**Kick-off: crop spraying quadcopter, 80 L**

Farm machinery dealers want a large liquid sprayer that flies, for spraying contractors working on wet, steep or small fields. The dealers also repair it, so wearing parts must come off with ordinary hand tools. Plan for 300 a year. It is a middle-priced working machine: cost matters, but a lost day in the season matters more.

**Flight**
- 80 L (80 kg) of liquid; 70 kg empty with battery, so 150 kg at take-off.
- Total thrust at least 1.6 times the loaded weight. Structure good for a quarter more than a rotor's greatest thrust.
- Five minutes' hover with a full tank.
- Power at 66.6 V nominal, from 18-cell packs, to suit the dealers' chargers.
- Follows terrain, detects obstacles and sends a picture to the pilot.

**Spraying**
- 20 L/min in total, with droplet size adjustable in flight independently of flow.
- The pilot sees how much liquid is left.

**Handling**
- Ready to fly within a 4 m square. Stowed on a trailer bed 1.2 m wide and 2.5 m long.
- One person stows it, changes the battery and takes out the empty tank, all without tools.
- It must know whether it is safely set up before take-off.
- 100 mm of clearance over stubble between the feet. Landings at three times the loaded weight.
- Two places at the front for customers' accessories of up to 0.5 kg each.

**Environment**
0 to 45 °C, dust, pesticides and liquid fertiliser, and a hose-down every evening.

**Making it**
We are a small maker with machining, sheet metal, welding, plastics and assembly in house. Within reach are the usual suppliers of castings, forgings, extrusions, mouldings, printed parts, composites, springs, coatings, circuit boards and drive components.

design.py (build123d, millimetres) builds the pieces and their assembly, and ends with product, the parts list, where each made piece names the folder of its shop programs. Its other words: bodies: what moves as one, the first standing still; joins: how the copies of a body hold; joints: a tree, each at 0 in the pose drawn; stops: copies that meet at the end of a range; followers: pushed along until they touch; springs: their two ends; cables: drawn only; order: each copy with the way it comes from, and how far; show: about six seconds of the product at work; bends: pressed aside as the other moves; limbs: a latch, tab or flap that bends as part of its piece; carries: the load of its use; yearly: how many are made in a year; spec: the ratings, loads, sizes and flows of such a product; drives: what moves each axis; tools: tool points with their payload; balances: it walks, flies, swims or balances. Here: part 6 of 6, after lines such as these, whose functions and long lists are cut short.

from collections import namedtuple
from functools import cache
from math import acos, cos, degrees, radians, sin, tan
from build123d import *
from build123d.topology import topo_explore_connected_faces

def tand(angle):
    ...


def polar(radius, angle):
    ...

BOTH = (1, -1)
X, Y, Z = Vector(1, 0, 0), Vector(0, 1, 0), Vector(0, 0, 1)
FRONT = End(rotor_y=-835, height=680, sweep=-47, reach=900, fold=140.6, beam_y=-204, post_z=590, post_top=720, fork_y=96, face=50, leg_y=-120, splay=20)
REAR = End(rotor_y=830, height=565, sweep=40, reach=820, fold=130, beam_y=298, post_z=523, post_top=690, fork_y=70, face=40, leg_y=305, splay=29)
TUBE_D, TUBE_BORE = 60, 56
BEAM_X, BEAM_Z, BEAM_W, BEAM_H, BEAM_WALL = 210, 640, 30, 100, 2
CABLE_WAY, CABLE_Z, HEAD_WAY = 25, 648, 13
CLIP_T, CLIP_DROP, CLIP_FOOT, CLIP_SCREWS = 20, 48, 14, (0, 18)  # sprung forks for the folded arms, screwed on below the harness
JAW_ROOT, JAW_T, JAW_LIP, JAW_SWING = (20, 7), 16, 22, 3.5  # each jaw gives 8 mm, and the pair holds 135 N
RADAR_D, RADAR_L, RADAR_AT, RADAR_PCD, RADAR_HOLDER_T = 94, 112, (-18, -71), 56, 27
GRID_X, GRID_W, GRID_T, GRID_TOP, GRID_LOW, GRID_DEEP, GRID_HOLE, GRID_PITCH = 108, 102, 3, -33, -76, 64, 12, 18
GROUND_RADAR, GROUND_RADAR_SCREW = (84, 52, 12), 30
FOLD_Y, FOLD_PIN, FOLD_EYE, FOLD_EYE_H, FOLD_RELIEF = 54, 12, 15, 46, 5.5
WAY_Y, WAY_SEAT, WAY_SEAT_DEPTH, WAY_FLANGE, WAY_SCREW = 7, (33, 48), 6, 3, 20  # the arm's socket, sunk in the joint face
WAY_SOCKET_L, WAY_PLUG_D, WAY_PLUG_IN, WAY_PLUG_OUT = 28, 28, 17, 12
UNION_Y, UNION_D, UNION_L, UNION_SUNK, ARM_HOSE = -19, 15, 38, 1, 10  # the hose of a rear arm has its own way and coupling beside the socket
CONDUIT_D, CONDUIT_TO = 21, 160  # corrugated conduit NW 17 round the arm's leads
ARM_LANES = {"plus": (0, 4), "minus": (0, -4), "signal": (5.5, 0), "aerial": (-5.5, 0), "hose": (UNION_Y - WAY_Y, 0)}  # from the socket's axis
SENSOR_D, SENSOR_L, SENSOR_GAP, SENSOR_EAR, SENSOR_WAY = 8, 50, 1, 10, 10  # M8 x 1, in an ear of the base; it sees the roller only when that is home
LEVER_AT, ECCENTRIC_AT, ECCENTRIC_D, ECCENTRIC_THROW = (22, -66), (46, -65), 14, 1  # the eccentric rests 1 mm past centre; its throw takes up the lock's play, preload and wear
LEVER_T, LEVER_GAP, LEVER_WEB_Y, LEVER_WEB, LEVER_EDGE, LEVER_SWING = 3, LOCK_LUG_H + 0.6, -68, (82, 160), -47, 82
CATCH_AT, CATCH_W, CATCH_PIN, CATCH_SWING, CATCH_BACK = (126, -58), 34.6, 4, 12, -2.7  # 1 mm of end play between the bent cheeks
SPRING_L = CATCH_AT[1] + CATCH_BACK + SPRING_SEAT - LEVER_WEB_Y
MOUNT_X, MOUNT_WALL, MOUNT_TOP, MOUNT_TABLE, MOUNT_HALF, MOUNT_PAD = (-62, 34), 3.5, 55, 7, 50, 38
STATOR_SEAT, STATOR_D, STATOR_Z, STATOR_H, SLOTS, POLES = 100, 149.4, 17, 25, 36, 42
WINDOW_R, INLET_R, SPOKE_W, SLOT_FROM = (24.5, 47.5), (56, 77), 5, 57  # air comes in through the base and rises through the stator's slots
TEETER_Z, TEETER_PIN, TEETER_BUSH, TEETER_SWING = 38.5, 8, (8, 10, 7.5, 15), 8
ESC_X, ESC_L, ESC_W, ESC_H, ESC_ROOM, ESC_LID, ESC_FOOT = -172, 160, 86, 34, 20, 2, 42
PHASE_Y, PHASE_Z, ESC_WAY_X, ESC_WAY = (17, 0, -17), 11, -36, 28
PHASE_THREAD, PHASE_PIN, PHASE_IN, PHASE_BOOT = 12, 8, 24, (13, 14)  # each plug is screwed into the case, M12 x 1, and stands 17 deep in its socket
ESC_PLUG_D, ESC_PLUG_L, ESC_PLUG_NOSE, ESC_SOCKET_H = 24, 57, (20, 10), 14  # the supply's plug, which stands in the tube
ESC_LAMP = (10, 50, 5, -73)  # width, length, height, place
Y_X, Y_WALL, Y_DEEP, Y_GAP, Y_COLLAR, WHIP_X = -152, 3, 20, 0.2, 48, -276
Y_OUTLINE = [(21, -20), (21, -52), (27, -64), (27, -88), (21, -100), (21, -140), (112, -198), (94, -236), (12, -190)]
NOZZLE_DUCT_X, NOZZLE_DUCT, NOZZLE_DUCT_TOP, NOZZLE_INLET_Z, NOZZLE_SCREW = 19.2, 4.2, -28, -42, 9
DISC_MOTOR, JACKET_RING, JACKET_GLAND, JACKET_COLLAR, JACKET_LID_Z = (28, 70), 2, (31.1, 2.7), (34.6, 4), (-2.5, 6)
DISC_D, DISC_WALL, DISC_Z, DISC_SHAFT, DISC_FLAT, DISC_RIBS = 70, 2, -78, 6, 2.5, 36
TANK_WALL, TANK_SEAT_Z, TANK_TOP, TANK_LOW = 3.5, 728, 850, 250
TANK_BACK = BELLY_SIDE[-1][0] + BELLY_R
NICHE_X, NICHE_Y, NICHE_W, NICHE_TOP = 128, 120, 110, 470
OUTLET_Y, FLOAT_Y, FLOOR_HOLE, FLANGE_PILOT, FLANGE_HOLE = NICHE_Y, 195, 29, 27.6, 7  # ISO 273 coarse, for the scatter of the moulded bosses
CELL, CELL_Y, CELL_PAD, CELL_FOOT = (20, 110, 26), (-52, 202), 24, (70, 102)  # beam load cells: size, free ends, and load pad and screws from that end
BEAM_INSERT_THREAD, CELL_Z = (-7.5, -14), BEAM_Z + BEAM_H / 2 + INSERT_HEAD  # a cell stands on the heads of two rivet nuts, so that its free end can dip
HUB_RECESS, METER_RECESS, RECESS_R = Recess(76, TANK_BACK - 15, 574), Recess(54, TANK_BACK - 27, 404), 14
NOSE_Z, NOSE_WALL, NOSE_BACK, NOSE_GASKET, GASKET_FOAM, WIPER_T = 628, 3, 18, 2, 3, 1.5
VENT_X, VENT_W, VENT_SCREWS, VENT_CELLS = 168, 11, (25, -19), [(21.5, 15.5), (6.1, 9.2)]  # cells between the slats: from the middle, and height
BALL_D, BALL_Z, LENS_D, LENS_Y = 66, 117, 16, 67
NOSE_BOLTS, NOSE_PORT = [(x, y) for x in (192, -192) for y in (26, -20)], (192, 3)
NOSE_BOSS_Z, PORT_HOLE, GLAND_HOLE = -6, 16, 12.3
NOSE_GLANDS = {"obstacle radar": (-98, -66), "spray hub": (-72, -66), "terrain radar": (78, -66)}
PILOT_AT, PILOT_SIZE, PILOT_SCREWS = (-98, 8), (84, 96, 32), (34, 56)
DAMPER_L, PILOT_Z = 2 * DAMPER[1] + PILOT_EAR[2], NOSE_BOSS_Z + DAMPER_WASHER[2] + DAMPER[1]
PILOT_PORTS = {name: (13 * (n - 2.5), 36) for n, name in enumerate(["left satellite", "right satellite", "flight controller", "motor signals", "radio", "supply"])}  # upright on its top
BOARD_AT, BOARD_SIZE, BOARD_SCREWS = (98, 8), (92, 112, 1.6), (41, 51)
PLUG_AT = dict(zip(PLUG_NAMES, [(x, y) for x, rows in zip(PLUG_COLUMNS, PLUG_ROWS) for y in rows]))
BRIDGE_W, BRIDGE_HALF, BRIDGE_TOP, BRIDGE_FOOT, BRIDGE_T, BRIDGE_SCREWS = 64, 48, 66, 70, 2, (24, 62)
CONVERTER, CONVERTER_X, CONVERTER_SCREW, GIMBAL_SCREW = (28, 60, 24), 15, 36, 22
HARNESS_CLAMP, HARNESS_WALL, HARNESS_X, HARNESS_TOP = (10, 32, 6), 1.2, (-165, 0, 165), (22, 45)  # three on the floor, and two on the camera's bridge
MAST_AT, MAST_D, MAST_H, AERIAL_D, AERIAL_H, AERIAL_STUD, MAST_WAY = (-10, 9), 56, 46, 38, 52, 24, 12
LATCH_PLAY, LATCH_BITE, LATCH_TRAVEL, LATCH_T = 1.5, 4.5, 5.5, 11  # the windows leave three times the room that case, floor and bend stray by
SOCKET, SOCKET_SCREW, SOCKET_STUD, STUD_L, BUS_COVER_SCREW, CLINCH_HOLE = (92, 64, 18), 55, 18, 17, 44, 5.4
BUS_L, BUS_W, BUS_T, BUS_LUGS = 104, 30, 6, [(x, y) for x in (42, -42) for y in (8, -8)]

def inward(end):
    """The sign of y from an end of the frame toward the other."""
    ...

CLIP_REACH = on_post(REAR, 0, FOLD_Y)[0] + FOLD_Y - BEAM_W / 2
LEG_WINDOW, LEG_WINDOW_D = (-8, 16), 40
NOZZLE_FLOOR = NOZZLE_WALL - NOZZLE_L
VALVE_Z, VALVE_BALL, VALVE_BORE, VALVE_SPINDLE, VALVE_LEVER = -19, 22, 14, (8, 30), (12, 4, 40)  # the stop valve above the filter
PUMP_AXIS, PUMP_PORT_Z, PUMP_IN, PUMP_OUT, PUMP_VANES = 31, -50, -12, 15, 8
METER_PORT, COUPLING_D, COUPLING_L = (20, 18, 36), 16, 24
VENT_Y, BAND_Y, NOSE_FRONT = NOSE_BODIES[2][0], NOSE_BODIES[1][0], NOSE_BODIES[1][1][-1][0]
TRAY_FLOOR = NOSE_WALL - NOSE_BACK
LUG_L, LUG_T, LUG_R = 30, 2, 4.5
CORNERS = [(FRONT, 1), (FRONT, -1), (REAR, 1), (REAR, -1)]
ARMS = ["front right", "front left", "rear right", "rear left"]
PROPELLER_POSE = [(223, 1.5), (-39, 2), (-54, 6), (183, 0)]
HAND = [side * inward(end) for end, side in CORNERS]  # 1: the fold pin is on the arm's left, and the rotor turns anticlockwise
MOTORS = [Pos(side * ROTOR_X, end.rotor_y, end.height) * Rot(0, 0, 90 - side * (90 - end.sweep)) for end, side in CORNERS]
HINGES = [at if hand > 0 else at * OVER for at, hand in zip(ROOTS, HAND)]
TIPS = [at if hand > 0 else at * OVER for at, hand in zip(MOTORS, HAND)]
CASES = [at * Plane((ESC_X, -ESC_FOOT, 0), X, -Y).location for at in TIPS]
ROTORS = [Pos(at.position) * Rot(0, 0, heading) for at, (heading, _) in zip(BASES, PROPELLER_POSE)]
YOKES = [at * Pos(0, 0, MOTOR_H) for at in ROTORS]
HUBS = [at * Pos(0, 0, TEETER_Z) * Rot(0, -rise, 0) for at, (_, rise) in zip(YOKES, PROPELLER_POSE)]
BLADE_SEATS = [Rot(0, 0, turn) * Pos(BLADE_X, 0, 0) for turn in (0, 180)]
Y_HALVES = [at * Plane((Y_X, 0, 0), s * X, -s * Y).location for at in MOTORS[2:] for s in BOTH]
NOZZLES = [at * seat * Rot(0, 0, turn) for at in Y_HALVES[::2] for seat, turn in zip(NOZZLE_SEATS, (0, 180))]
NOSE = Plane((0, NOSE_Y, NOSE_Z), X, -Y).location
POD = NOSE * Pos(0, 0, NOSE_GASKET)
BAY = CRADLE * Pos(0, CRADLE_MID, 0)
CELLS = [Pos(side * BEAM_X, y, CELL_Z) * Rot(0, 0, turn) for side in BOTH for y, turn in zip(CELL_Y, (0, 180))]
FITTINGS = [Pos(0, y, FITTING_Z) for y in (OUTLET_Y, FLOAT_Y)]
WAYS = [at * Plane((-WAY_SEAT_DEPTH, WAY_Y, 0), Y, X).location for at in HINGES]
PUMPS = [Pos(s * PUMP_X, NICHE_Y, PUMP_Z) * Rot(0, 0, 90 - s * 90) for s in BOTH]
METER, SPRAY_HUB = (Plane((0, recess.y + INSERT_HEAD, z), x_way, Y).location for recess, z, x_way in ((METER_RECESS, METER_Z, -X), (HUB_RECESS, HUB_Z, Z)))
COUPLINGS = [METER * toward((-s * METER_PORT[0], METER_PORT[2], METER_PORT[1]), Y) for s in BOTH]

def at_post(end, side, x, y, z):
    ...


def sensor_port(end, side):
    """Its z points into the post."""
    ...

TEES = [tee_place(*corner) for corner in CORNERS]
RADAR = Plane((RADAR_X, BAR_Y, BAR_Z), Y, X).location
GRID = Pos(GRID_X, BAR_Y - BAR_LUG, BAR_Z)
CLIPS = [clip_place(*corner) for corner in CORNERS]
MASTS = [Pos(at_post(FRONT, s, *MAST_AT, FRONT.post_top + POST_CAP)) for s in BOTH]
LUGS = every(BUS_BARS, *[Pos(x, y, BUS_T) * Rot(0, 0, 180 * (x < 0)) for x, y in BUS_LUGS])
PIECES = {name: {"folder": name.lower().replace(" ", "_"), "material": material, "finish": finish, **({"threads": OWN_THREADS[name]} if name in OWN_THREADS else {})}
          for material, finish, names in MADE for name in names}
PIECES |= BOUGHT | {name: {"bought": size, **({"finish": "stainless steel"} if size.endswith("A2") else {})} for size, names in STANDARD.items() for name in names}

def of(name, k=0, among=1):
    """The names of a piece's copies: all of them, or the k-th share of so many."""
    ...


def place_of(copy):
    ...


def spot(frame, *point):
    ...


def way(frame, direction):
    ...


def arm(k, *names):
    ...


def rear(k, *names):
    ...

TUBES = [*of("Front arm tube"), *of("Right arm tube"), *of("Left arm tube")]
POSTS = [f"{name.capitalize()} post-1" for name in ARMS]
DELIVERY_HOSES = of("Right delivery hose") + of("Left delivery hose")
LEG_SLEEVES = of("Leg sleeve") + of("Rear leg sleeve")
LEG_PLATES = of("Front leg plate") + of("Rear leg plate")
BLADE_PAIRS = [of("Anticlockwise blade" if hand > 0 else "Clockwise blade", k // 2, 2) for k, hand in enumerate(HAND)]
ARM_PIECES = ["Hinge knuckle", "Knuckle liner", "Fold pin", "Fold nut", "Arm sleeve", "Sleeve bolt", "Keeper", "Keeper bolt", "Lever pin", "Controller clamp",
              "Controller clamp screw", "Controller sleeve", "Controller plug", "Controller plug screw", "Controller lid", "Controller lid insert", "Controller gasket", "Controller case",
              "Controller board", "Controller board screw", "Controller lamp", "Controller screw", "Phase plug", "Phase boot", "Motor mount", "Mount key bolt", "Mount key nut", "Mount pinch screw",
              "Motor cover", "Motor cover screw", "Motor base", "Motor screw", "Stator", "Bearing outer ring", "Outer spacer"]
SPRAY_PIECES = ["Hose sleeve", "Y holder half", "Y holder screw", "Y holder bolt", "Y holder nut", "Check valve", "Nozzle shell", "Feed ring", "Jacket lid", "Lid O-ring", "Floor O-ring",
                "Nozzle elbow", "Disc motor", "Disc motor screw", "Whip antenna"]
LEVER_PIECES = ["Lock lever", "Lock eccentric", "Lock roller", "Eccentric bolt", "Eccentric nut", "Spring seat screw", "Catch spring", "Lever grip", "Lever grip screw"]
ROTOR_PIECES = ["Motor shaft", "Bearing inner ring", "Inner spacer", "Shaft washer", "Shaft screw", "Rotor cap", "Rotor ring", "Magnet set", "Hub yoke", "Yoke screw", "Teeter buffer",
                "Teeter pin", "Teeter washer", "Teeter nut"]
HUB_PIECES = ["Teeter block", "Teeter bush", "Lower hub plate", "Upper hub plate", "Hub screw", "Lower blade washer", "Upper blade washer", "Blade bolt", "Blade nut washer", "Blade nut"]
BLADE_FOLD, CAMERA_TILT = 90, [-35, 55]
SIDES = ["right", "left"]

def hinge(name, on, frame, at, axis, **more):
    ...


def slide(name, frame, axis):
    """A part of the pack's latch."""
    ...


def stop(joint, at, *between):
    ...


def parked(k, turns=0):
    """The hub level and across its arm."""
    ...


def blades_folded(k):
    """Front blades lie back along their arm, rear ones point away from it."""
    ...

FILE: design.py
def unlocked(k):
    return {f"{ARMS[k]} catch": CATCH_SWING, f"{ARMS[k]} lever": LEVER_SWING}


def before_folding(k):
    """Both propellers of that side are stowed, and the front arm folds first."""
    front, back = k % 2, k % 2 + 2
    stowed = parked(front) | parked(back) | blades_folded(front) | blades_folded(back) | unlocked(k)
    return stowed | unlocked(front) | {f"{ARMS[front]} arm": FRONT.fold} if k == back else stowed


bodies, joints, stops, limbs, followers, springs, bends, drives, joins = {"frame": []}, [], [], [], [], [], [], [], []
for k, (name, (end, side)) in enumerate(zip(ARMS, CORNERS)):
    n, rise, roller = k + 1, PROPELLER_POSE[k][1], arm(k, "Lock roller")[0]
    bodies |= {f"{name} arm": [TUBES[k], *arm(k, *ARM_PIECES), *rear(k, *SPRAY_PIECES)], f"{name} lever": arm(k, *LEVER_PIECES), f"{name} catch": arm(k, "Safety catch", "Catch pin", "Catch spacer"),
               f"{name} rotor": arm(k, *ROTOR_PIECES), f"{name} hub": arm(k, *HUB_PIECES)}
    joints += [hinge(f"{name} arm", "frame", HINGES[k], (0, FOLD_Y), Z, range=[0, end.fold], after=before_folding(k), holds_by=[roller, f"Hinge base-{n}"]),
               hinge(f"{name} lever", f"{name} arm", HINGES[k], LEVER_AT, -Z, range=[0, LEVER_SWING], after={f"{name} catch": CATCH_SWING}, holds_by=[f"Safety catch-{n}", f"Keeper-{n}"]),
               hinge(f"{name} catch", f"{name} lever", HINGES[k], CATCH_AT, -Z, range=[0, CATCH_SWING]),
               hinge(f"{name} rotor", f"{name} arm", ROTORS[k], (0, 0, 0), HAND[k] * Z),
               hinge(f"{name} hub", f"{name} rotor", YOKES[k], (0, 0, TEETER_Z), -Y, range=[-TEETER_SWING - rise, TEETER_SWING - rise], holds_by="load")]
    stops += [stop(f"{name} arm", 0, f"Hinge knuckle-{n}", f"Hinge base-{n}"), stop(f"{name} arm", end.fold, TUBES[k], f"Arm clip-{n}"),
              stop(f"{name} lever", 0, roller, f"Hinge base-{n}"), stop(f"{name} lever", LEVER_SWING, f"Lock lever-{n}", f"Hinge knuckle-{n}"),
              *[stop(f"{name} catch", at, f"Safety catch-{n}", f"Lock lever-{n}") for at in (0, CATCH_SWING)],
              *[stop(f"{name} hub", -s * TEETER_SWING - rise, f"Lower hub plate-{n}", f"Hub yoke-{n}") for s in BOTH]]
    bends += [[buffer, f"Lower hub plate-{n}"] for buffer in arm(k, "Teeter buffer")]
    for m, (blade, seat, washer) in enumerate(zip(BLADE_PAIRS[k], BLADE_SEATS, arm(k, "Upper blade washer")), 1):
        bodies[f"{name} blade {m}"] = [blade]
        joints.append(hinge(f"{name} blade {m}", f"{name} hub", HUBS[k] * seat, (0, 0, 0), Z, range=[-BLADE_FOLD, BLADE_FOLD], holds_by=[washer, blade]))
        stops += [stop(f"{name} blade {m}", s * BLADE_FOLD, blade, f"Teeter block-{n}") for s in BOTH]
    for m, s in enumerate(BOTH, 1):
        jaw, (near, far) = f"{name} jaw {m}", sorted(s * y - CLIP_DROP for y in (0.75 * JAW_ROOT[1], 42))
        limbs.append({"name": jaw, "of": f"Arm clip-{n}", "box": [[JAW_ROOT[0], near, -CLIP_T], [CLIP_REACH + 32, far, CLIP_T]],
                      "at": spot(CLIPS[k], JAW_ROOT[0], s * (JAW_ROOT[1] + JAW_T / 2) - CLIP_DROP, 0), "axis": way(CLIPS[k], s * Z), "range": [0, JAW_SWING]})
        followers.append({"joint": jaw, "between": [jaw, TUBES[k]], "toward": -1})
    seat = place_of(f"Catch spring-{n}")
    springs.append({"copy": f"Catch spring-{n}", "from": [f"{name} lever", spot(seat, 0, 0, 0)], "to": [f"{name} catch", spot(seat, 0, 0, SPRING_L)]})
    # 40 rpm/V gives 0.24 N m/A: 120 A and 200 A from the controller, and 2200 rpm under load, where the blades take 47 N m and lift 720 N
    drives.append({"joint": f"{name} rotor", "by": [f"Stator-{n}", f"Magnet set-{n}"], "rated": 29, "peak": 48, "speed": 13200})

for n, nozzle in enumerate(NOZZLES, 1):
    bodies[f"disc {n}"] = [f"Disc motor rotor-{n}", f"Spray disc-{n}", f"Disc screw-{n}"]
    joints.append(hinge(f"disc {n}", f"{ARMS[2 + (n > 2)]} arm", nozzle, (0, 0, DISC_Z), -Z))  # this way round, drag tightens its screw
    # to bring 6 L/min to the rim's speed at 12000 rpm takes 0.154 N m
    drives.append({"joint": f"disc {n}", "by": [f"Disc motor-{n}", f"Disc motor rotor-{n}"], "rated": 0.17, "peak": 0.22, "speed": 72000})
for n, (name, pump) in enumerate(zip(SIDES, PUMPS), 1):
    bodies[f"{name} pump"] = [f"Pump rotor-{n}"]
    joints.append(hinge(f"{name} pump", "frame", pump, (0, 0, 0), Z))
    drives.append({"joint": f"{name} pump", "by": [f"Pump-{n}", f"Pump rotor-{n}"], "rated": 0.3, "peak": 0.6, "speed": 27000})
bodies["camera"] = ["Camera ball-1"]
joints.append(hinge("camera", "frame", POD, (0, 0, BALL_Z), X, range=CAMERA_TILT))
drives.append({"joint": "camera", "by": ["Camera yoke-1", "Camera ball-1"], "rated": 0.05, "peak": 0.1, "speed": 90})
bodies |= {"tank valve": ["Outlet valve-1"], "battery release": ["Battery release-1"]}
joints += [hinge("tank valve", "frame", FITTINGS[0], (0, 0, VALVE_Z), Y, range=[0, 90], holds_by=["Outlet valve-1", "Tank outlet-1"]), slide("battery release", BAY, Z)]
stops += [stop("battery release", at, "Battery release-1", "Battery-1") for at in (0, LATCH_TRAVEL)]
for name, latch in zip(SIDES, of("Battery latch")):
    bodies[f"{name} latch"] = [latch]
    joints.append(slide(f"{name} latch", place_of(latch), -X))
    followers.append({"joint": f"{name} latch", "between": [latch, "Battery release-1"], "toward": -1})


def join(how, first, second):
    """Each of the first copies to its one of the second, which may be fewer."""
    first, second = (of(names) if isinstance(names, str) else names for names in (first, second))
    joins.extend([copy, second[n * len(second) // len(first)], how] for n, copy in enumerate(first))


HOOP_OF_CORNER = of("Landing hoop") * 2
join("weld", LEG_SLEEVES, HOOP_OF_CORNER)
join("weld", LEG_SLEEVES, LEG_PLATES)

join("weld", "Filler neck", "Tank")
join("weld", "Nozzle elbow", "Nozzle shell")
join("weld", "Feed ring", "Nozzle shell")
join("weld", "Jacket lid", "Nozzle shell")
for first, second in [("Foot", HOOP_OF_CORNER), ("Beam spacer", of("Side beam") + of("Cross beam")), ("Arm sleeve", TUBES), ("Arm sleeve", "Hinge knuckle"), ("Bus seal", "Bus cover"),
                      ("Knuckle liner", "Hinge knuckle"), ("Sensor lead sleeve", POSTS), ("Controller sleeve", TUBES), ("Hose sleeve", TUBES[2:]), ("Stator", "Motor base"), ("Magnet set", "Rotor ring"), ("Rotor cap", "Rotor ring"),
                      ("Controller lamp", "Controller case"), ("Teeter buffer", "Hub yoke"), ("Pilot lens", "Nose shell"), ("Camera wiper", "Nose shell"), ("Rim boss", "Nose shell"),
                      (of("Harness clamp")[:3], "Nose back"), (of("Harness clamp")[3:], "Camera bridge")]:
    join("glue", first, second)
join("glue", "Radio", "Camera bridge")  # with foam tape
for first, second in [("Fold bush", "Hinge base"), ("Teeter bush", "Teeter block"), ("Lever pin", "Hinge knuckle"), ("Catch pin", "Safety catch"), ("Bearing outer ring", "Motor base"),
                      ("Bearing inner ring", "Motor shaft"), ("Cradle floor insert", "Cradle floor"), ("Vent pad", "Nose shell"), ("Chin pad", "Nose shell"),
                      ("Beam pin", POSTS), ("Hinge dowel", POSTS), ("Hose union", of("Hinge base")[2:]), ("Controller plug", "Controller sleeve"), ("Controller lid insert", "Controller lid"),
                      ("Suction hose", "Pump"), ("Suction hose", "Tank outlet"), (DELIVERY_HOSES, "Pump"), (DELIVERY_HOSES, "Flow meter")]:
    join("press", first, second)
join("press", "Tank insert", "Tank")  # with a hot tip, so that they melt in
join("crimp", "Beam insert", "Side beam")
for first, second in [("Bar clamp", ["Crossbar-1"]), ("Controller clamp", TUBES), ("Motor mount", TUBES), ("Y holder half", TUBES[2:]), ("Y holder half", "Check valve"),
                      ("Y holder half", "Nozzle shell"), ("Hose clip", "Suction hose"), ("Delivery clip", DELIVERY_HOSES)]:
    join("clamp", first, second)
for first, second in [("Cable bush", POSTS), ("Port grommet", POSTS[:2]), ("Leg grommet", "Rear leg plate"),
                      ("Mast grommet", "Front cap"), ("Tank pin", "Load cell"), ("Hose coupling", "Flow meter"), ("Cap vent", "Tank cap"), ("Whip antenna", TUBES[2:])]:
    join("snap", first, second)


# ---------------------------------------------------------------- order of assembly
def fit(copies, local=Z, travel=50):
    """Steps that bring copies in along one of their own axes; those that come the same way share a step."""
    ways = {}
    for copy in of(copies) if isinstance(copies, str) else copies:
        ways.setdefault(tuple(way(place_of(copy), local)), []).append(copy)
    return [{"put": names, "from": list(direction), "travel": travel} for direction, names in ways.items()]


def put(copies, direction=None, travel=60):
    return [{"put": of(copies) if isinstance(copies, str) else copies, **({"from": list(direction), "travel": travel} if direction else {})}]


def built(name, steps, direction, travel):
    """A group that is built aside, and then put in as one."""
    return [{"group": name, "steps": steps}, *put([f"@{name}"], direction, travel)]


def side_beam_steps(s):
    return built(f"{SIDES[s]} beam", [*put(of("Side beam", s, 2)), *fit(of("Beam spacer", s, 4), -Z, 35), *fit(of("Beam insert", s, 2), Z, 20)], Y, 60)


def frame_end_steps(n):
    """A cross beam, with a post pushed onto each end."""
    return [*put(of("Cross beam", n, 2)), *fit(of("Beam spacer", n + 2, 4), -Z, 35), *put([POSTS[2 * n]], X), *put([POSTS[2 * n + 1]], -X)]


def gear_steps(s):
    corners_here = [s, s + 2]
    return built(f"{SIDES[s]} landing gear", [
        *put([f"Landing hoop-{s + 1}"]), *fit([LEG_SLEEVES[k] for k in corners_here], Z, 70), *put([LEG_PLATES[k] for k in corners_here], Z),
        *put([f"Foot-{k + 1}" for k in corners_here], -Z), *put([f"Leg grommet-{s + 1}"], -Z, 15)], -Z, 60)


def crossbar_steps():
    ahead = [[f"Tee half {half}-{k + 1}" for k, half in zip(pair, halves)] for pair in ((0, 1), (2, 3)) for halves in ("AB", "BA")]
    radars = [*put(["Crossbar-1"]), *[step for copy in of("Bar clamp")[::-1] for step in put([copy], -X, 480)], *fit("Bar clamp screw", Z, 25),
              *built("obstacle radar", [*put("Radar holder"), *fit("Obstacle radar"), *fit("Obstacle radar screw")], -Y, 120), *fit("Radar holder screw"),
              *built("terrain radar", [*put("Radar bracket"), *fit("Terrain radar", -Z), *fit("Terrain radar screw", Z, 15)], -Z, 80), *fit("Radar bracket screw")]
    front, back = way(TEES[0], Z), way(TEES[2], Z)
    return [*put(ahead[0], front), *built("front crossbar", radars, [-v for v in front], 150), *put(ahead[1], [-v for v in front]),
            *put(ahead[2], back), *put(["Crossbar-2"], [-v for v in back]), *put(ahead[3], [-v for v in back]), *fit("Tee bolt"), *fit("Tee nut")]


def motor_steps(k):
    def own(*names):
        return arm(k, *names)

    lower, upper = zip(own("Bearing outer ring"), own("Bearing inner ring"))
    bell = [*put(own("Rotor cap")), *fit(own("Rotor ring"), -Z), *fit(own("Magnet set"), -Z), *fit(own("Motor shaft"), -Z), *fit(own("Hub yoke")), *fit(own("Yoke screw")), *fit(own("Teeter buffer"))]
    return built(f"{ARMS[k]} motor", [
        *put(own("Motor base")), *fit(own("Stator")), *put(list(upper), -Z), *fit(own("Outer spacer"), -Z), *fit(own("Inner spacer"), -Z), *put(list(lower), -Z),
        *built(f"{ARMS[k]} bell", bell, Z, 70), *fit(own("Shaft washer")), *fit(own("Shaft screw"))], Z, 30)


def nozzle_steps(k):
    steps = [*fit(rear(k, "Hose sleeve"), Z, 25), *fit(rear(k, "Y holder half")[:1])]
    opening = way(Y_HALVES[2 * k - 4], -Z)
    for n in (2 * k - 3, 2 * k - 2):
        lid = [*put([f"Jacket lid-{n}"]), {"put": [f"Lid O-ring-{n}"], "in_place": "opened"}]
        steps += built(f"nozzle {n}", [*put([f"Nozzle shell-{n}"]), *fit([f"Feed ring-{n}"], -Z), *fit([f"Nozzle elbow-{n}"]), *fit([f"Floor O-ring-{n}"], Z, 80),
                                       *built(f"jacket lid {n}", lid, way(NOZZLES[n - 1], Z), 20), *fit([f"Disc motor-{n}", f"Disc motor rotor-{n}"], Z, 100),
                                       *fit(of("Disc motor screw", n - 1, 4)), *fit([f"Spray disc-{n}"], -Z), *fit([f"Disc screw-{n}"])], opening, 80)
    return [*steps, *put(rear(k, "Check valve"), opening), *fit(rear(k, "Y holder half")[1:]), *fit(rear(k, "Y holder screw")),
            *fit(rear(k, "Y holder bolt"), Z, 80), *fit(rear(k, "Y holder nut")), *fit(rear(k, "Whip antenna"), -Z)]


def arm_steps(k):
    def own(*names):
        return arm(k, *names)

    out, away = Vector(way(HINGES[k], X)), Vector(way(HINGES[k], -Y))
    lever = [*put(own("Lock lever")), *fit(own("Spring seat screw")), *fit(own("Lever grip")), *fit(own("Lever grip screw")), *fit(own("Catch spring")),
             *fit(own("Safety catch"), Y), *put(own("Catch spacer"), -away), *fit(own("Catch pin"), Z, 60)]
    # The plug hangs out of the tube on its leads, and is mated and screwed to the closed controller in plain sight. The board lies on thermal paste.
    controller = [*put(own("Controller case")), *fit(own("Controller board"), -Z), *fit(own("Controller board screw")), *fit(own("Controller lamp")), *fit(own("Controller gasket"), -Z),
                  *built(f"{ARMS[k]} lid", [*put(own("Controller lid")), *fit(own("Controller lid insert"))], -away, 30), *fit(own("Controller plug"), -Z), *fit(own("Controller plug screw"))]
    steps = [
        *put([TUBES[k]]), *put(own("Arm sleeve"), -out, 150), *put(own("Hinge knuckle"), -out), *put(own("Knuckle liner"), -out), *fit(own("Sleeve bolt")), *fit(own("Keeper")), *fit(own("Keeper bolt")),
        {"group": f"{ARMS[k]} lock", "steps": lever}, {"put": [f"@{ARMS[k]} lock"], "path": [list(out * 4), list(away * 50)]}, *fit(own("Lever pin")),
        *[step for clamp in own("Controller clamp")[::-1] for step in put([clamp], out, 290)], *(nozzle_steps(k) if k > 1 else []),
        *fit(own("Controller sleeve")), *built(f"{ARMS[k]} controller", controller, away, 70), *fit(own("Controller screw")), *fit(own("Controller clamp screw")), *put(own("Motor mount"), out, 110),
        *fit(own("Mount key bolt"), Z, 100), *fit(own("Mount key nut")), *fit(own("Mount pinch screw")), *motor_steps(k), *fit(own("Motor screw"), Z, 130),
        *put(own("Motor cover"), out, 120), *fit(own("Motor cover screw")), *fit(own("Phase plug", "Phase boot"), Z, PHASE_IN + 2)]
    return [*built(f"{ARMS[k]} arm", steps, out, 80), *fit(own("Fold pin"), Z, 100), *fit(own("Fold nut")),
            *built(f"{ARMS[k]} roller", [*put(own("Lock eccentric")), *[step for roller in own("Lock roller")[::-1] for step in fit([roller], -Z)]], away, 40), *fit(own("Eccentric bolt"), Z, 70), *fit(own("Eccentric nut"))]


def propeller_steps(k):
    def own(*names):
        return arm(k, *names)

    hub = [*put(own("Teeter block")), *fit(own("Teeter bush")), *fit(own("Lower hub plate"), -Z), *fit(own("Lower blade washer")), *fit(BLADE_PAIRS[k]), *fit(own("Upper blade washer")),
           *fit(own("Upper hub plate")), *fit(own("Hub screw")), *fit(own("Blade bolt")), *fit(own("Blade nut washer")), *fit(own("Blade nut"))]
    return [*built(f"{ARMS[k]} propeller", hub, Z, 60), *fit(own("Teeter pin"), Z, 80), *fit(own("Teeter washer")), *fit(own("Teeter nut"))]


FRAME_STEPS = [
    *frame_end_steps(0), *side_beam_steps(0), *side_beam_steps(1), *built("rear end", frame_end_steps(1), Y, 60), *fit("Beam pin"), *fit("Beam bolt"),
    *[{"put": [bush], "path": [[0, -7 * inward(end), 0], [0, 0, 100]]} for bush, (end, _) in zip(of("Cable bush"), CORNERS)],
    *put("Hanger", Y, 20), *fit("Hanger bolt"), *fit("Hanger tip screw"), *fit("Arm clip", X), *fit("Clip screw", Z, 25),
    *[step for s in (0, 1) for step in built(f"{SIDES[s]} mast", [*put([f"Front cap-{s + 1}"]), *put([f"Mast grommet-{s + 1}"], Z), *fit([f"Antenna mast-{s + 1}"]),
                                                              *fit(of("Mast screw", s, 2)), *fit([f"RTK antenna-{s + 1}"])], Z, 30)],
    *put("Rear cap", Z), *fit("Cap screw"), *gear_steps(0), *gear_steps(1), *fit("Leg screw", Z, 24), *crossbar_steps(),
    *fit("Hinge dowel"), *fit("Sensor lead sleeve", -Z, 15),
    *[step for k in range(4) for step in built(f"{ARMS[k]} hinge base", [*put(arm(k, "Hinge base")), *fit(arm(k, "Lock sensor"), -Z, 60)], way(HINGES[k], X), 50)],
    *fit("Hinge base screw"), *fit("Fold bush"), *fit("Hose union"), *fit("Arm socket"), *fit("Arm socket screw"), *fit("Arm plug")]
BAY_STEPS = [
    *built("cradle", [*put("Cradle floor"), *fit("Cradle floor insert"), *put("Right cradle side", X), *put("Left cradle side", -X), *fit("Cradle floor screw"), *fit("Cradle floor nut"),
                      *fit("Battery guide"), *fit("Battery guide screw")], Y, 60),
    *fit("Cradle bolt"), *fit("Cradle nut"), *fit("Battery socket", Z, 300), *fit("Socket screw"), *fit("Socket nut"), *fit("Bus bar"), *fit("Bus nut"),
    *fit("Cable lug"), *fit("Lug screw"), *built("bus cover", [*put("Bus cover"), *fit("Bus seal")], -Z, 60), *fit("Bus cover screw", Z, 70)]
NOSE_STEPS = [
    *built("nose tray", [*put("Nose back"), *fit("Cable gland"), *fit("Gland nut")], -Y, 50), *fit("Nose back screw"), *fit("Port grommet", -Z), *fit(of("Harness clamp")[:3]),
    *fit("Lower damper washer"), *built("damped controller", [*put("Flight controller"), *fit("Controller damper", -Z), *fit("Damper sleeve")], -Y, 60), *fit("Upper damper washer"),
    *fit("Flight controller screw"), *fit("Hub board"), *fit("Converter"), *fit("Board screw"),
    *built("camera mount", [*put("Camera bridge"), *put(["Camera yoke-1", "Camera ball-1"], -Y), *fit("Camera screw")], -Y, 90), *fit("Bridge screw"), *fit("Radio"),
    *fit(of("Harness clamp")[3:]), *fit("Nose gasket", Z, 170), *fit("Nose spacer"),
    *built("nose cover", [*put("Nose shell"), *fit("Pilot lens", -Z, 140), *fit("Camera wiper", -Z, 140), *fit("Rim boss", -Z, 25)], -Y, 170), *fit("Nose shell screw", Z, 70),
    *[step for screw in of("Nose rim screw") for step in fit([screw], Z, 35)], *fit("Vent pad"), *fit("Chin pad")]
# The tank goes in and comes out complete: pull four pins, two hose couplings and the four plugs of the frame's leads, and lift it by its handle.
TANK_STEPS = [
    *fit("Load cell"), *fit("Load cell screw"),
    *built("tank", [*put("Tank"), *fit("Tank insert", Z, 24), *fit("Filler neck"), *fit("Flange gasket", -Z), *put(["Tank outlet-1", "Outlet valve-1"], -Z), *fit("Level float", -Z, 70),
                    *fit("Flange screw"), *fit("Tank rail"), *fit("Tank screw"), *fit("Tank handle"), *fit("Handle screw", Z, 80),
                    *fit("Pump plate", Z, 70), *fit("Flow meter"), *fit("Spray hub"), *fit("Tank fitting screw", Z, 24),
                    *put(["Pump-1", "Pump rotor-1"], X, 70), *put(["Pump-2", "Pump rotor-2"], -X, 70), *fit("Pump screw", Z, 12),
                    *[step for hoses, clip in ((of("Suction hose"), "Hose clip"), (DELIVERY_HOSES, "Delivery clip")) for s, copy in enumerate(hoses)
                      for step in ({"put": [copy], "in_place": "threaded"}, {"put": of(clip, s, 2), "along": copy})]], Z, 720),
    *fit("Tank pin", Z, 40), *[{"put": [coupling], "path": [[0, 0, 12], [0, 30, 0]]} for coupling in of("Hose coupling")], *fit("Strainer", Z, 100), *built("filler cap", [*put("Tank cap"), *fit("Cap gasket", -Z), *fit("Cap vent")], Z, 40)]
# The latches ride down with the pack, held in by the cradle's sides, and spring out into their windows.
BATTERY_STEPS = [*put(["Battery-1", "Battery release-1"], Z, 280),
                 *[{"put": [latch], "path": [way(place_of(latch), -LATCH_TRAVEL * X), [0, 0, 280]]} for latch in of("Battery latch")]]
order = [*FRAME_STEPS, *BAY_STEPS, *[step for k in range(4) for step in arm_steps(k)], *NOSE_STEPS, *TANK_STEPS, *[step for k in range(4) for step in propeller_steps(k)], *BATTERY_STEPS]


def for_arms(pose, which=range(4)):
    return {joint: value for k in which for joint, value in pose(k).items()}


SPRAYING = {name: 2160 for name in bodies if name.startswith("disc") or name.endswith("pump")}
show = [{"move": for_arms(lambda k: {f"{ARMS[k]} hub": -PROPELLER_POSE[k][1]}) | {"camera": 45}, "seconds": 0.5},
        {"move": for_arms(lambda k: parked(k, 4)) | SPRAYING, "seconds": 3, "steady": True},
        {"move": for_arms(blades_folded) | for_arms(lambda k: {f"{ARMS[k]} catch": CATCH_SWING}) | {"camera": 0}, "seconds": 0.8},
        {"move": for_arms(unlocked), "seconds": 0.5},
        *[{"move": {f"{ARMS[k]} arm": CORNERS[k][0].fold}, "seconds": 0.7} for k in (0, 2, 1, 3)]]  # one side at a time, which keeps the weight between the feet


# ---------------------------------------------------------------- harness and hoses
def via(frame, *points, body="frame"):
    return [(body, (frame * Pos(*point)).position) for point in points]


def cable(d, finish, *runs):
    """A cable from corner to corner, each corner rounded on four diameters where there is room."""
    steps = [step for run in runs for step in run]
    legs = [b[1] - a[1] for a, b in zip(steps, steps[1:])]
    through = [(*steps[0], legs[0])]
    for (body, point, *heading), come, go in zip(steps[1:], legs, legs[1:]):
        back = min(4 * d * tand(come.get_angle(go) / 2) + 1, 0.49 * come.length, 0.49 * go.length)
        through += [(body, point, *heading)] if heading else [(body, point - come.normalized() * back, come), (body, point + go.normalized() * back, go)]
    through.append((*steps[-1], legs[-1]))
    return {"d": d, "finish": finish, "through": [[body, [round(v, 2) for v in at], [round(v, 4) for v in to.normalized()]] for body, at, to in through]}


WORLD, SHEATH, HOSE = Pos(), "black rubber", "#d8d6cf plastic"
COIL_X, COIL_R, COIL_PITCH = CONDUIT_TO + 30, 21, 90
COIL_START = {"signal": 0, "plus": 72, "aerial": 140, "hose": 205, "minus": 288}  # degrees round the tube
CONVERTER_SIDE, ROW_Z, CLAMPED_Y = CONVERTER_X + CONVERTER[0] / 2, TRAY_FLOOR + HARNESS_WALL + HARNESS_CLAMP[2] / 2, BRIDGE_HALF + BRIDGE_T / 2 + HARNESS_WALL + HARNESS_CLAMP[2] / 2
BEAM_LANES = {"plus": (4, 3), "minus": (-4, 3), "signal": (-5, -3.5), "aerial": (0, -2), "lock": (4, -3), "supply": (0, -6)}
WINDOW_LANES = {"front plus": (-10, 7), "front minus": (-10, -3), "plus": (1, 11), "minus": (1, -11), "hose": (9, 0), "supply": (-1.5, 0)}
PORT_LANES = {name: polar(4.8, 60 * n) for n, name in enumerate(["front lock", "rear lock", "front arm", "rear arm", "aerial", "supply"])} | {"satellite": (0, 0)}


def in_post(k, *points):
    return [("frame", at_post(*CORNERS[k], *point)) for point in points]


def in_arm(k, frame, *points):
    """Points of an arm, with y toward its fold pin."""
    return via(frame[k], *[(x, HAND[k] * y, z) for x, y, z in points], body=f"{ARMS[k]} arm")


def on_arm(k, frame, *points):
    return via(frame[k], *points, body=f"{ARMS[k]} arm")


def to_socket(k, lane):
    """Through the post to the back of the arm's socket, or of the hose's union."""
    back = UNION_SUNK + UNION_L - WAY_SEAT_DEPTH if lane == "hose" else WAY_SOCKET_L
    return via(WAYS[k], *[(*ARM_LANES[lane], -back - z) for z in (24, 0)])


def from_plug(k, lane, to):
    """From the arm's plug or union along the tube, in a coil that pays out what the fold takes: 120 mm of lead and 150 mm of hose."""
    y, z = ARM_LANES[lane]
    start = WAY_SEAT_DEPTH - UNION_SUNK if lane == "hose" else WAY_PLUG_OUT

    def on_coil(turn, radius=COIL_R, on=0):
        return on_arm(k, HINGES, (COIL_X + COIL_PITCH * turn / 360 + on, *polar(radius, COIL_START[lane] + 35 + turn)))[0]

    coil = [(*on_coil(turn), on_coil(turn + 1)[1] - on_coil(turn - 1)[1]) for turn in range(0, 1000, 90)] + [on_coil(1040, 15, 25)]
    return (via(WAYS[k], *[(y, z, start + out) for out in (0, 6)]) + on_arm(k, HINGES, *[(x, WAY_Y + y, z) for x in (30, CONDUIT_TO)]) + coil
            + on_arm(k, TIPS, (to, *polar(10, COIL_START[lane]))))


def at_controller(k, side, y, z=0):
    """Along the tube into a side of the controller's plug."""
    return on_arm(k, TIPS, *[(ESC_X + ESC_WAY_X + side * (ESC_PLUG_D / 2 + out), y, z) for out in (22, 0)])


def along_beam(s, lane):
    """From the rear post of that side to the front one."""
    x, z = BEAM_LANES[lane]
    return in_post(s + 2, (x, REAR.fork_y - 25, CABLE_Z + z)) + in_post(s, (x, FRONT.fork_y - 28, CABLE_Z + z))


def up_window(s, lane, low, high):
    x, y = Vector(LEG_WINDOW).X + WINDOW_LANES[lane][0], Vector(LEG_WINDOW).Y + WINDOW_LANES[lane][1]
    return in_post(s + 2, (x, y, low), (x, y, high))


def through_port(s, lane, start):
    """From a point in the nose, along its floor, under the vent and back into the front post."""
    u, v = PORT_LANES[lane]
    x, y, row = (1 - 2 * s) * (NOSE_PORT[0] + u), NOSE_PORT[1] + v, NOSE_PORT[1] + 4.4 * list(PORT_LANES).index(lane) - 13
    brink = BOARD_AT[0] + (1 - 2 * s) * (BOARD_SIZE[0] / 2 + 4)
    over = [start, (start[0], start[1], 28), (brink, row, 28), (brink, row, ROW_Z)] if isinstance(start, tuple) else start
    return via(NOSE, *over, ((1 - 2 * s) * (VENT_X + 9), row, ROW_Z), (x, y, -6), (x, y, -NOSE_BACK - 24)) + in_post(s, (6 + u, 24, 645 + v))


def plug(name):
    return BOARD_AT[0] + PLUG_AT[name][0], BOARD_AT[1] + PLUG_AT[name][1], NOSE_BOSS_Z + BOARD_SIZE[2]


def at_pilot(name, top=72):
    """Straight up out of a socket of the flight controller."""
    x, y = PILOT_AT[0] + PILOT_PORTS[name][0], PILOT_AT[1] + PILOT_PORTS[name][1]
    return [(x, y, PILOT_Z + PILOT_SIZE[2] + 8), (x, y, top)]


def at_radio(side, z):
    return [(side * x, -BRIDGE_HALF - 9, z) for x in (50, 28)]


def through_gland(name, u):
    """From the hub board out through its gland under the front beam."""
    x, y = NOSE_GLANDS[name]
    return via(NOSE, plug(name), (*plug(name)[:2], 36 + u), (48, -72, 36 + u), (x, y, 36 + u), (x, y, -NOSE_BACK - 44))


def from_bus(s, lug):
    """From a lug's barrel, sideways out of the cover toward the rear post."""
    barrel = LUGS[lug] * Pos(LUG_L, 0, LUG_R)
    return via(barrel, (0, 0, 0), (55 + 9 * (lug % 2), 0, 0))


def from_socket(side, row=1):
    """From one of the socket's fused outlets through a slot of the cover."""
    return via(BAY, *[(side * x, row * (SOCKET_STUD - BUS_LUGS[0][1]), z) for x, z in ((SOCKET[0] / 2, -10), (60, -16), (115, -16))])


def hub_port(side, z, out):
    """A socket on a side of the spray hub, and the way from it out of the recess."""
    return via(SPRAY_HUB, *[(z, side * (43 + y), height) for y, height in ((0, 11), (16, 11), (out, TANK_BACK + 6 - HUB_RECESS.y))])


# Rail 66.6 V: pack (power switch, slow 500 A fuse; 20 C) > socket (600 A, 1000 A for 30 s) > two bus bars > for each arm two 16 mm2 leads, 120 A and 200 A peak > arm socket and plug
#   > controller plug > speed controller > three screw-locked 10 mm2 phases > stator. Hover takes 305 A, full thrust 740 A. The power switch and the pilot's motor stop cut the drives.
#   While a latch of the pack isn't home, its switch opens the power switch, but only when less than 10 A has flowed for 2 s, so never in flight, which takes 33 A or more.
#   In the side beams, and from each hinge into its tube, the leads run in conduit. The socket has three outlets, each with its own fuse and lead: 10 A to the spray hub (two pumps,
#   2.5 A each), and 3 A through each side beam to a converter. A fused 10 A branch of each rear speed controller feeds two disc motors, 3.8 A each.
# Rail 12 V, flight: the left converter (5 A) > flight controller > its two RTK antennas, and the radio > pilot camera. The right converter is its second source, through the hub board.
# Rail 12 V, accessories: the right converter (5 A) > hub board, with a resettable fuse for each outlet > gimbal, two radars, four lock sensors, the lamps of the speed controllers,
#   and the spray hub (flow meter, level float, four load cells). Rail 5 V: the hub board's regulator > the pull-ups of the lock sensors.
# Signals: each speed controller has its own PWM, telemetry and ground line. Each disc motor has its own PWM line from the flight controller, which starts it, stops it and sets its speed:
#   hub board > pins 5 and 6 of a rear arm's socket and of its controller plug > the third core of the motor's lead.
#   One CAN bus ends in the two radars, another in the gimbal and the spray hub. Each camera has a video lead to the radio.
# Liquid: tank > stop valve > filter > two self-priming pumps > flow meter > two quick couplings > a push-in union in each rear hinge > a hose in the arm > check valve > two nozzles
#   > round their motors > feed rings > discs. The hoses from the couplings on stand among the cables, without the clips at their ends
cables = []
for k, name in enumerate(ARMS):
    s, (end, side) = k % 2, CORNERS[k]
    place = name.split()[0]
    for bar, (pole, y) in enumerate((("plus", 3.5), ("minus", -5.5))):
        feed = from_bus(s, 4 * bar + 2 * s + (end is REAR))
        rise = up_window(s, f"front {pole}", 470, 620) + along_beam(s, pole) if end is FRONT else up_window(s, pole, 470, 548)
        cables += [cable(8, SHEATH, feed, rise, to_socket(k, pole)), cable(8, SHEATH, from_plug(k, pole, -290), at_controller(k, -1, y))]
    start = through_port(s, f"{place} arm", plug(f"{name} arm"))
    cables += [cable(4, SHEATH, start, in_post(k, (8, 62, 650)) if end is FRONT else along_beam(s, "signal")[::-1] + in_post(k, (-2, 36, 590)), to_socket(k, "signal")),
               cable(4, SHEATH, from_plug(k, "signal", -290), at_controller(k, -1, -13))]
    cables.append(cable(CONDUIT_D, SHEATH, via(WAYS[k], *[(0, 0, WAY_PLUG_OUT + out) for out in (0, 6)]), on_arm(k, HINGES, *[(x, WAY_Y, 0) for x in (30, CONDUIT_TO)])))
    sensor = via(sensor_port(end, side), (0, 0, 22), (0, 0, -3 if end is FRONT else -12)) + via(place_of(f"Lock sensor-{k + 1}"), *[(0, 0, -SENSOR_L - out) for out in (3, 0)])
    cables.append(cable(3, SHEATH, through_port(s, f"{place} lock", plug(f"{name} lock")), [] if end is FRONT else along_beam(s, "lock")[::-1], sensor))
    inlet = sum(INLET_R) / 2
    sleeve = [(-52, -56, -6), (-14, -57, -24), (22, -60, 2), (0, -inlet, 36), (0, -inlet, MOUNT_TOP + 2)]
    for colour, y, (u, v) in zip(("#2f6fb5", "#e3c520", "#e07a28"), PHASE_Y, [polar(3.5, angle) for angle in (90, 210, 330)]):
        out = ESC_FOOT + ESC_LID + PHASE_Z
        cables.append(cable(6, f"{colour} plastic", in_arm(k, MOTORS, *[(ESC_X + ESC_L / 2 + PHASE_BOOT[1] + x, -out, HAND[k] * -y) for x in (0, 8)],
                                                           *[(x + v * (n > 1), y + u, z + v * (n < 2)) for n, (x, y, z) in enumerate(sleeve[:-1])], (v, 3 - inlet + u, MOUNT_TOP + STATOR_Z - 5))))
    cables.append(cable(15, SHEATH, in_arm(k, MOTORS, *sleeve)))
    cables.append(cable(2, SHEATH, via(CASES[k], *[(ESC_LAMP[3] + x, 0, ESC_LID + ESC_ROOM - z) for x, z in ((16, 2), (16, 16), (0, 16), (0, 0))], body=f"{name} arm")))

for s, side in enumerate(BOTH):
    k, fork, body = s + 2, Y_HALVES[2 * s], f"{ARMS[s + 2]} arm"
    top = via(COUPLINGS[s], (0, 0, COUPLING_L), (0, 0, COUPLING_L + 34)) + via(WORLD, (side * 90, TANK_BACK + 12, 446))
    cables += [
        cable(CONDUIT_D, SHEATH, in_post(k, (0, REAR.fork_y - 8, CABLE_Z)), in_post(s, (0, FRONT.fork_y - 8, CABLE_Z))),
        cable(ARM_HOSE, HOSE, top, up_window(s, "hose", 446, 548), to_socket(k, "hose")),
        cable(ARM_HOSE, HOSE, from_plug(k, "hose", -280), on_arm(k, TIPS, (-236, 18, 0), (-186, 18, 0)),
              via(fork, (0, -4, 0), (0, Y_OUTLINE[-1][1] + 16, 0), body=body)),
        cable(3, SHEATH, through_port(s, "aerial", [*at_radio(side, 33)[::-1], (side * 148, 7.6, 42), (side * 148, 7.6, ROW_Z)]), along_beam(s, "aerial")[::-1], in_post(k, (10, 44, 590)), to_socket(k, "aerial")),
        cable(3, SHEATH, from_plug(k, "aerial", -320), in_arm(k, MOTORS, (WHIP_X, 0, -4), (WHIP_X, 0, 6 - TUBE_D / 2))),
        cable(3, SHEATH, through_port(s, "satellite", [*at_pilot(f"{SIDES[s]} satellite"), *[(x, 68, 56) for x in (-50, 50) if side > 0], (side * 148, 30, 56), (side * 148, 16.4, ROW_Z)]),
              via(MASTS[s], (0, 0, -50), (0, 0, MAST_H - AERIAL_STUD))),
        cable(5, SHEATH, hub_port(side, -10, 70), via(WORLD, (side * 168, TANK_BACK + 7, 470), (side * 189, 238, 462), (side * 189, NICHE_Y + 20, 462)), via(PUMPS[s], (0, 0, 90), (0, 0, 68))),
        cable(3, SHEATH, *[via(cell, (0, CELL[1], 13)) for cell in CELLS[2 * s:2 * s + 2]]),
        cable(3, SHEATH, via(WORLD, *[(side * x, y, CELL_Z + 13) for x, y in ((BEAM_X - CELL[0] / 2, 112), (190, 122), (190, 240), (165, TANK_BACK + 6))],
                             (side * 110, TANK_BACK + 6, 700), (side * 110, TANK_BACK + 6, 570)), hub_port(side, 30, 60)[::-1])]
    for t, nozzle in zip(BOTH, NOZZLES[2 * s:]):
        cables += [cable(4, SHEATH, at_controller(k, 1, -10, 2.5 * t)[::-1], via(fork, (0, -8, 8 * t), (0, -145, 8 * t), (t * 62, -177, 0), body=body), via(nozzle, (0, 0, 17), (0, 0, NOZZLE_FLOOR + DISC_MOTOR[1]), body=body)),
                   cable(8, HOSE, via(fork, (t * 18, Y_OUTLINE[-1][1] - 12, 0), (t * 40, Y_OUTLINE[-1][1] - 26, 0), body=body), via(nozzle, (-40, 0, -16), (-30.4, 0, NOZZLE_INLET_Z + 14), body=body))]

cables += [
    cable(5, SHEATH, from_socket(1, -1), via(WORLD, (122, 296, 416)), hub_port(1, -30, 79)[::-1]),
    *[cable(4, SHEATH, from_socket(side), up_window(s, "supply", 470, 620), along_beam(s, "supply"),
            through_port(s, "supply", [(side * x, 12, z) for x, z in ((CONVERTER_SIDE, 8), (44, 8), (46, ROW_Z))])[::-1]) for s, side in enumerate(BOTH)],
    cable(4, SHEATH, via(NOSE, (CONVERTER_SIDE, -20, 12), (42, -20, 12), (46, -28, 30), (*plug("supply")[:2], 30), plug("supply"))),
    cable(4, SHEATH, via(NOSE, (-CONVERTER_SIDE, 24, 12), (-46, 24, 12), (-46, 28, 66), *at_pilot("supply", 66)[::-1])),
    *[cable(d, SHEATH, via(NOSE, plug(name), (*plug(name)[:2], z), (50, CLAMPED_Y, z), (-45, CLAMPED_Y, z), *at_pilot(name, z + 30)[::-1])) for name, d, z in (("flight controller", 5, 49), ("motor signals", 6, 42))],
    cable(3, SHEATH, via(NOSE, *at_pilot("radio", 66), (-60, -20, 60), *at_radio(-1, 22))),
    cable(3, SHEATH, via(NOSE, plug("camera"), (*plug("camera")[:2], BRIDGE_TOP + 4), (60, 0, BRIDGE_TOP + 4), (BALL_D / 2 + 7, 0, BRIDGE_TOP + 4))),
    cable(3, SHEATH, via(NOSE, *[(x, -14, BRIDGE_TOP + 4) for x in (BALL_D / 2 + 7, 56)], *at_radio(1, 46))),
    cable(3, SHEATH, via(NOSE, *[(0, LENS_Y, NOSE_GASKET + NOSE_FRONT - z) for z in (22, 44)], (-52, 50, 84), (-54, -30, 74), *at_radio(-1, 46))),
    cable(5, SHEATH, through_gland("obstacle radar", -6), via(WORLD, (-125, -166, 558), (-180, -162, 545), (-200, -150, 480), (-196, -165, 350), (-135, -205, 235)),
          via(RADAR, (*RADAR_AT, -62), (*RADAR_AT, RADAR_HOLDER_T / 2))),
    cable(5, SHEATH, through_gland("terrain radar", 0), via(WORLD, (62, -160, 520), (15, -160, 486), (45, -150, 535), (110, -148, 560), (180, -162, 545), (200, -150, 480), (196, -160, 350), (190, -190, 230)),
          via(GRID, (70, 46, GRID_LOW - 6), (GROUND_RADAR[0] / 2, 46, GRID_LOW - 6))),
    cable(5, SHEATH, through_gland("spray hub", 6), via(WORLD, (-50, -175, 520), (20, -175, 478), (80, -168, 520), (120, -160, 552), (192, -150, 560), (194, 60, 560), (190, 170, 502), (188, 250, 500), (165, 279, 502)),
          hub_port(1, 10, 70)[::-1]),
    cable(4, SHEATH, hub_port(-1, -30, 55), via(WORLD, (-90, TANK_BACK + 8, 440), (0, TANK_BACK + 8, 436)), via(METER, (0, 60, 17), (0, 24, 17))),
    cable(3, SHEATH, hub_port(-1, 10, 64), via(WORLD, (-107, TANK_BACK + 5, 400), (-70, TANK_BACK + 5, 330), (-70, TANK_BACK + 5, 225), (0, FLOAT_Y + 20, 208)), via(FITTINGS[1], (0, 0, -34), (0, 0, -14)))]

product = {
    "name": "Crop spraying quadcopter, 80 L",
    "yearly": 300,
    "pieces": PIECES,
    "bodies": bodies,
    "joins": joins,
    "joints": joints,
    "stops": stops,
    "limbs": limbs,
    "followers": followers,
    "springs": springs,
    "bends": bends,
    "drives": drives,
    "tools": [{"on": "Tank-1", "at": [0, 75, 580], "payload_kg": 80}],
    "carries": [{"on": ["Tank-1"], "newtons": 800}],
    "balances": True,
    "cables": cables,
    "order": order,
    "show": show,
    "spec": {
        "grams": 70000,
        "volts": 66.6,
        "loads": [{"on": copy, "newtons": 900, "way": [0, 0, 1]} for copy in of("Motor mount")[::2]],  # a rotor's greatest thrust, and a quarter more
        "flows": [flow for s, pump in zip(BOTH, PUMPS) for flow in (  # up to a pump's vanes, and on from them
            {"of": "water", "bar": 0.1, "in": [0, OUTLET_Y, TANK_LOW + 10], "out": spot(pump, PUMP_IN, 0, PUMP_PORT_Z + 10), "bore": 10, "open": {"tank valve": 0}, "shut": {"tank valve": 90}},
            {"of": "water", "bar": 3, "in": spot(pump, PUMP_OUT, 0, PUMP_PORT_Z + 10), "out": spot(METER, -s * METER_PORT[0], METER_PORT[2] - 3, METER_PORT[1]), "bore": 5})],
    },
}
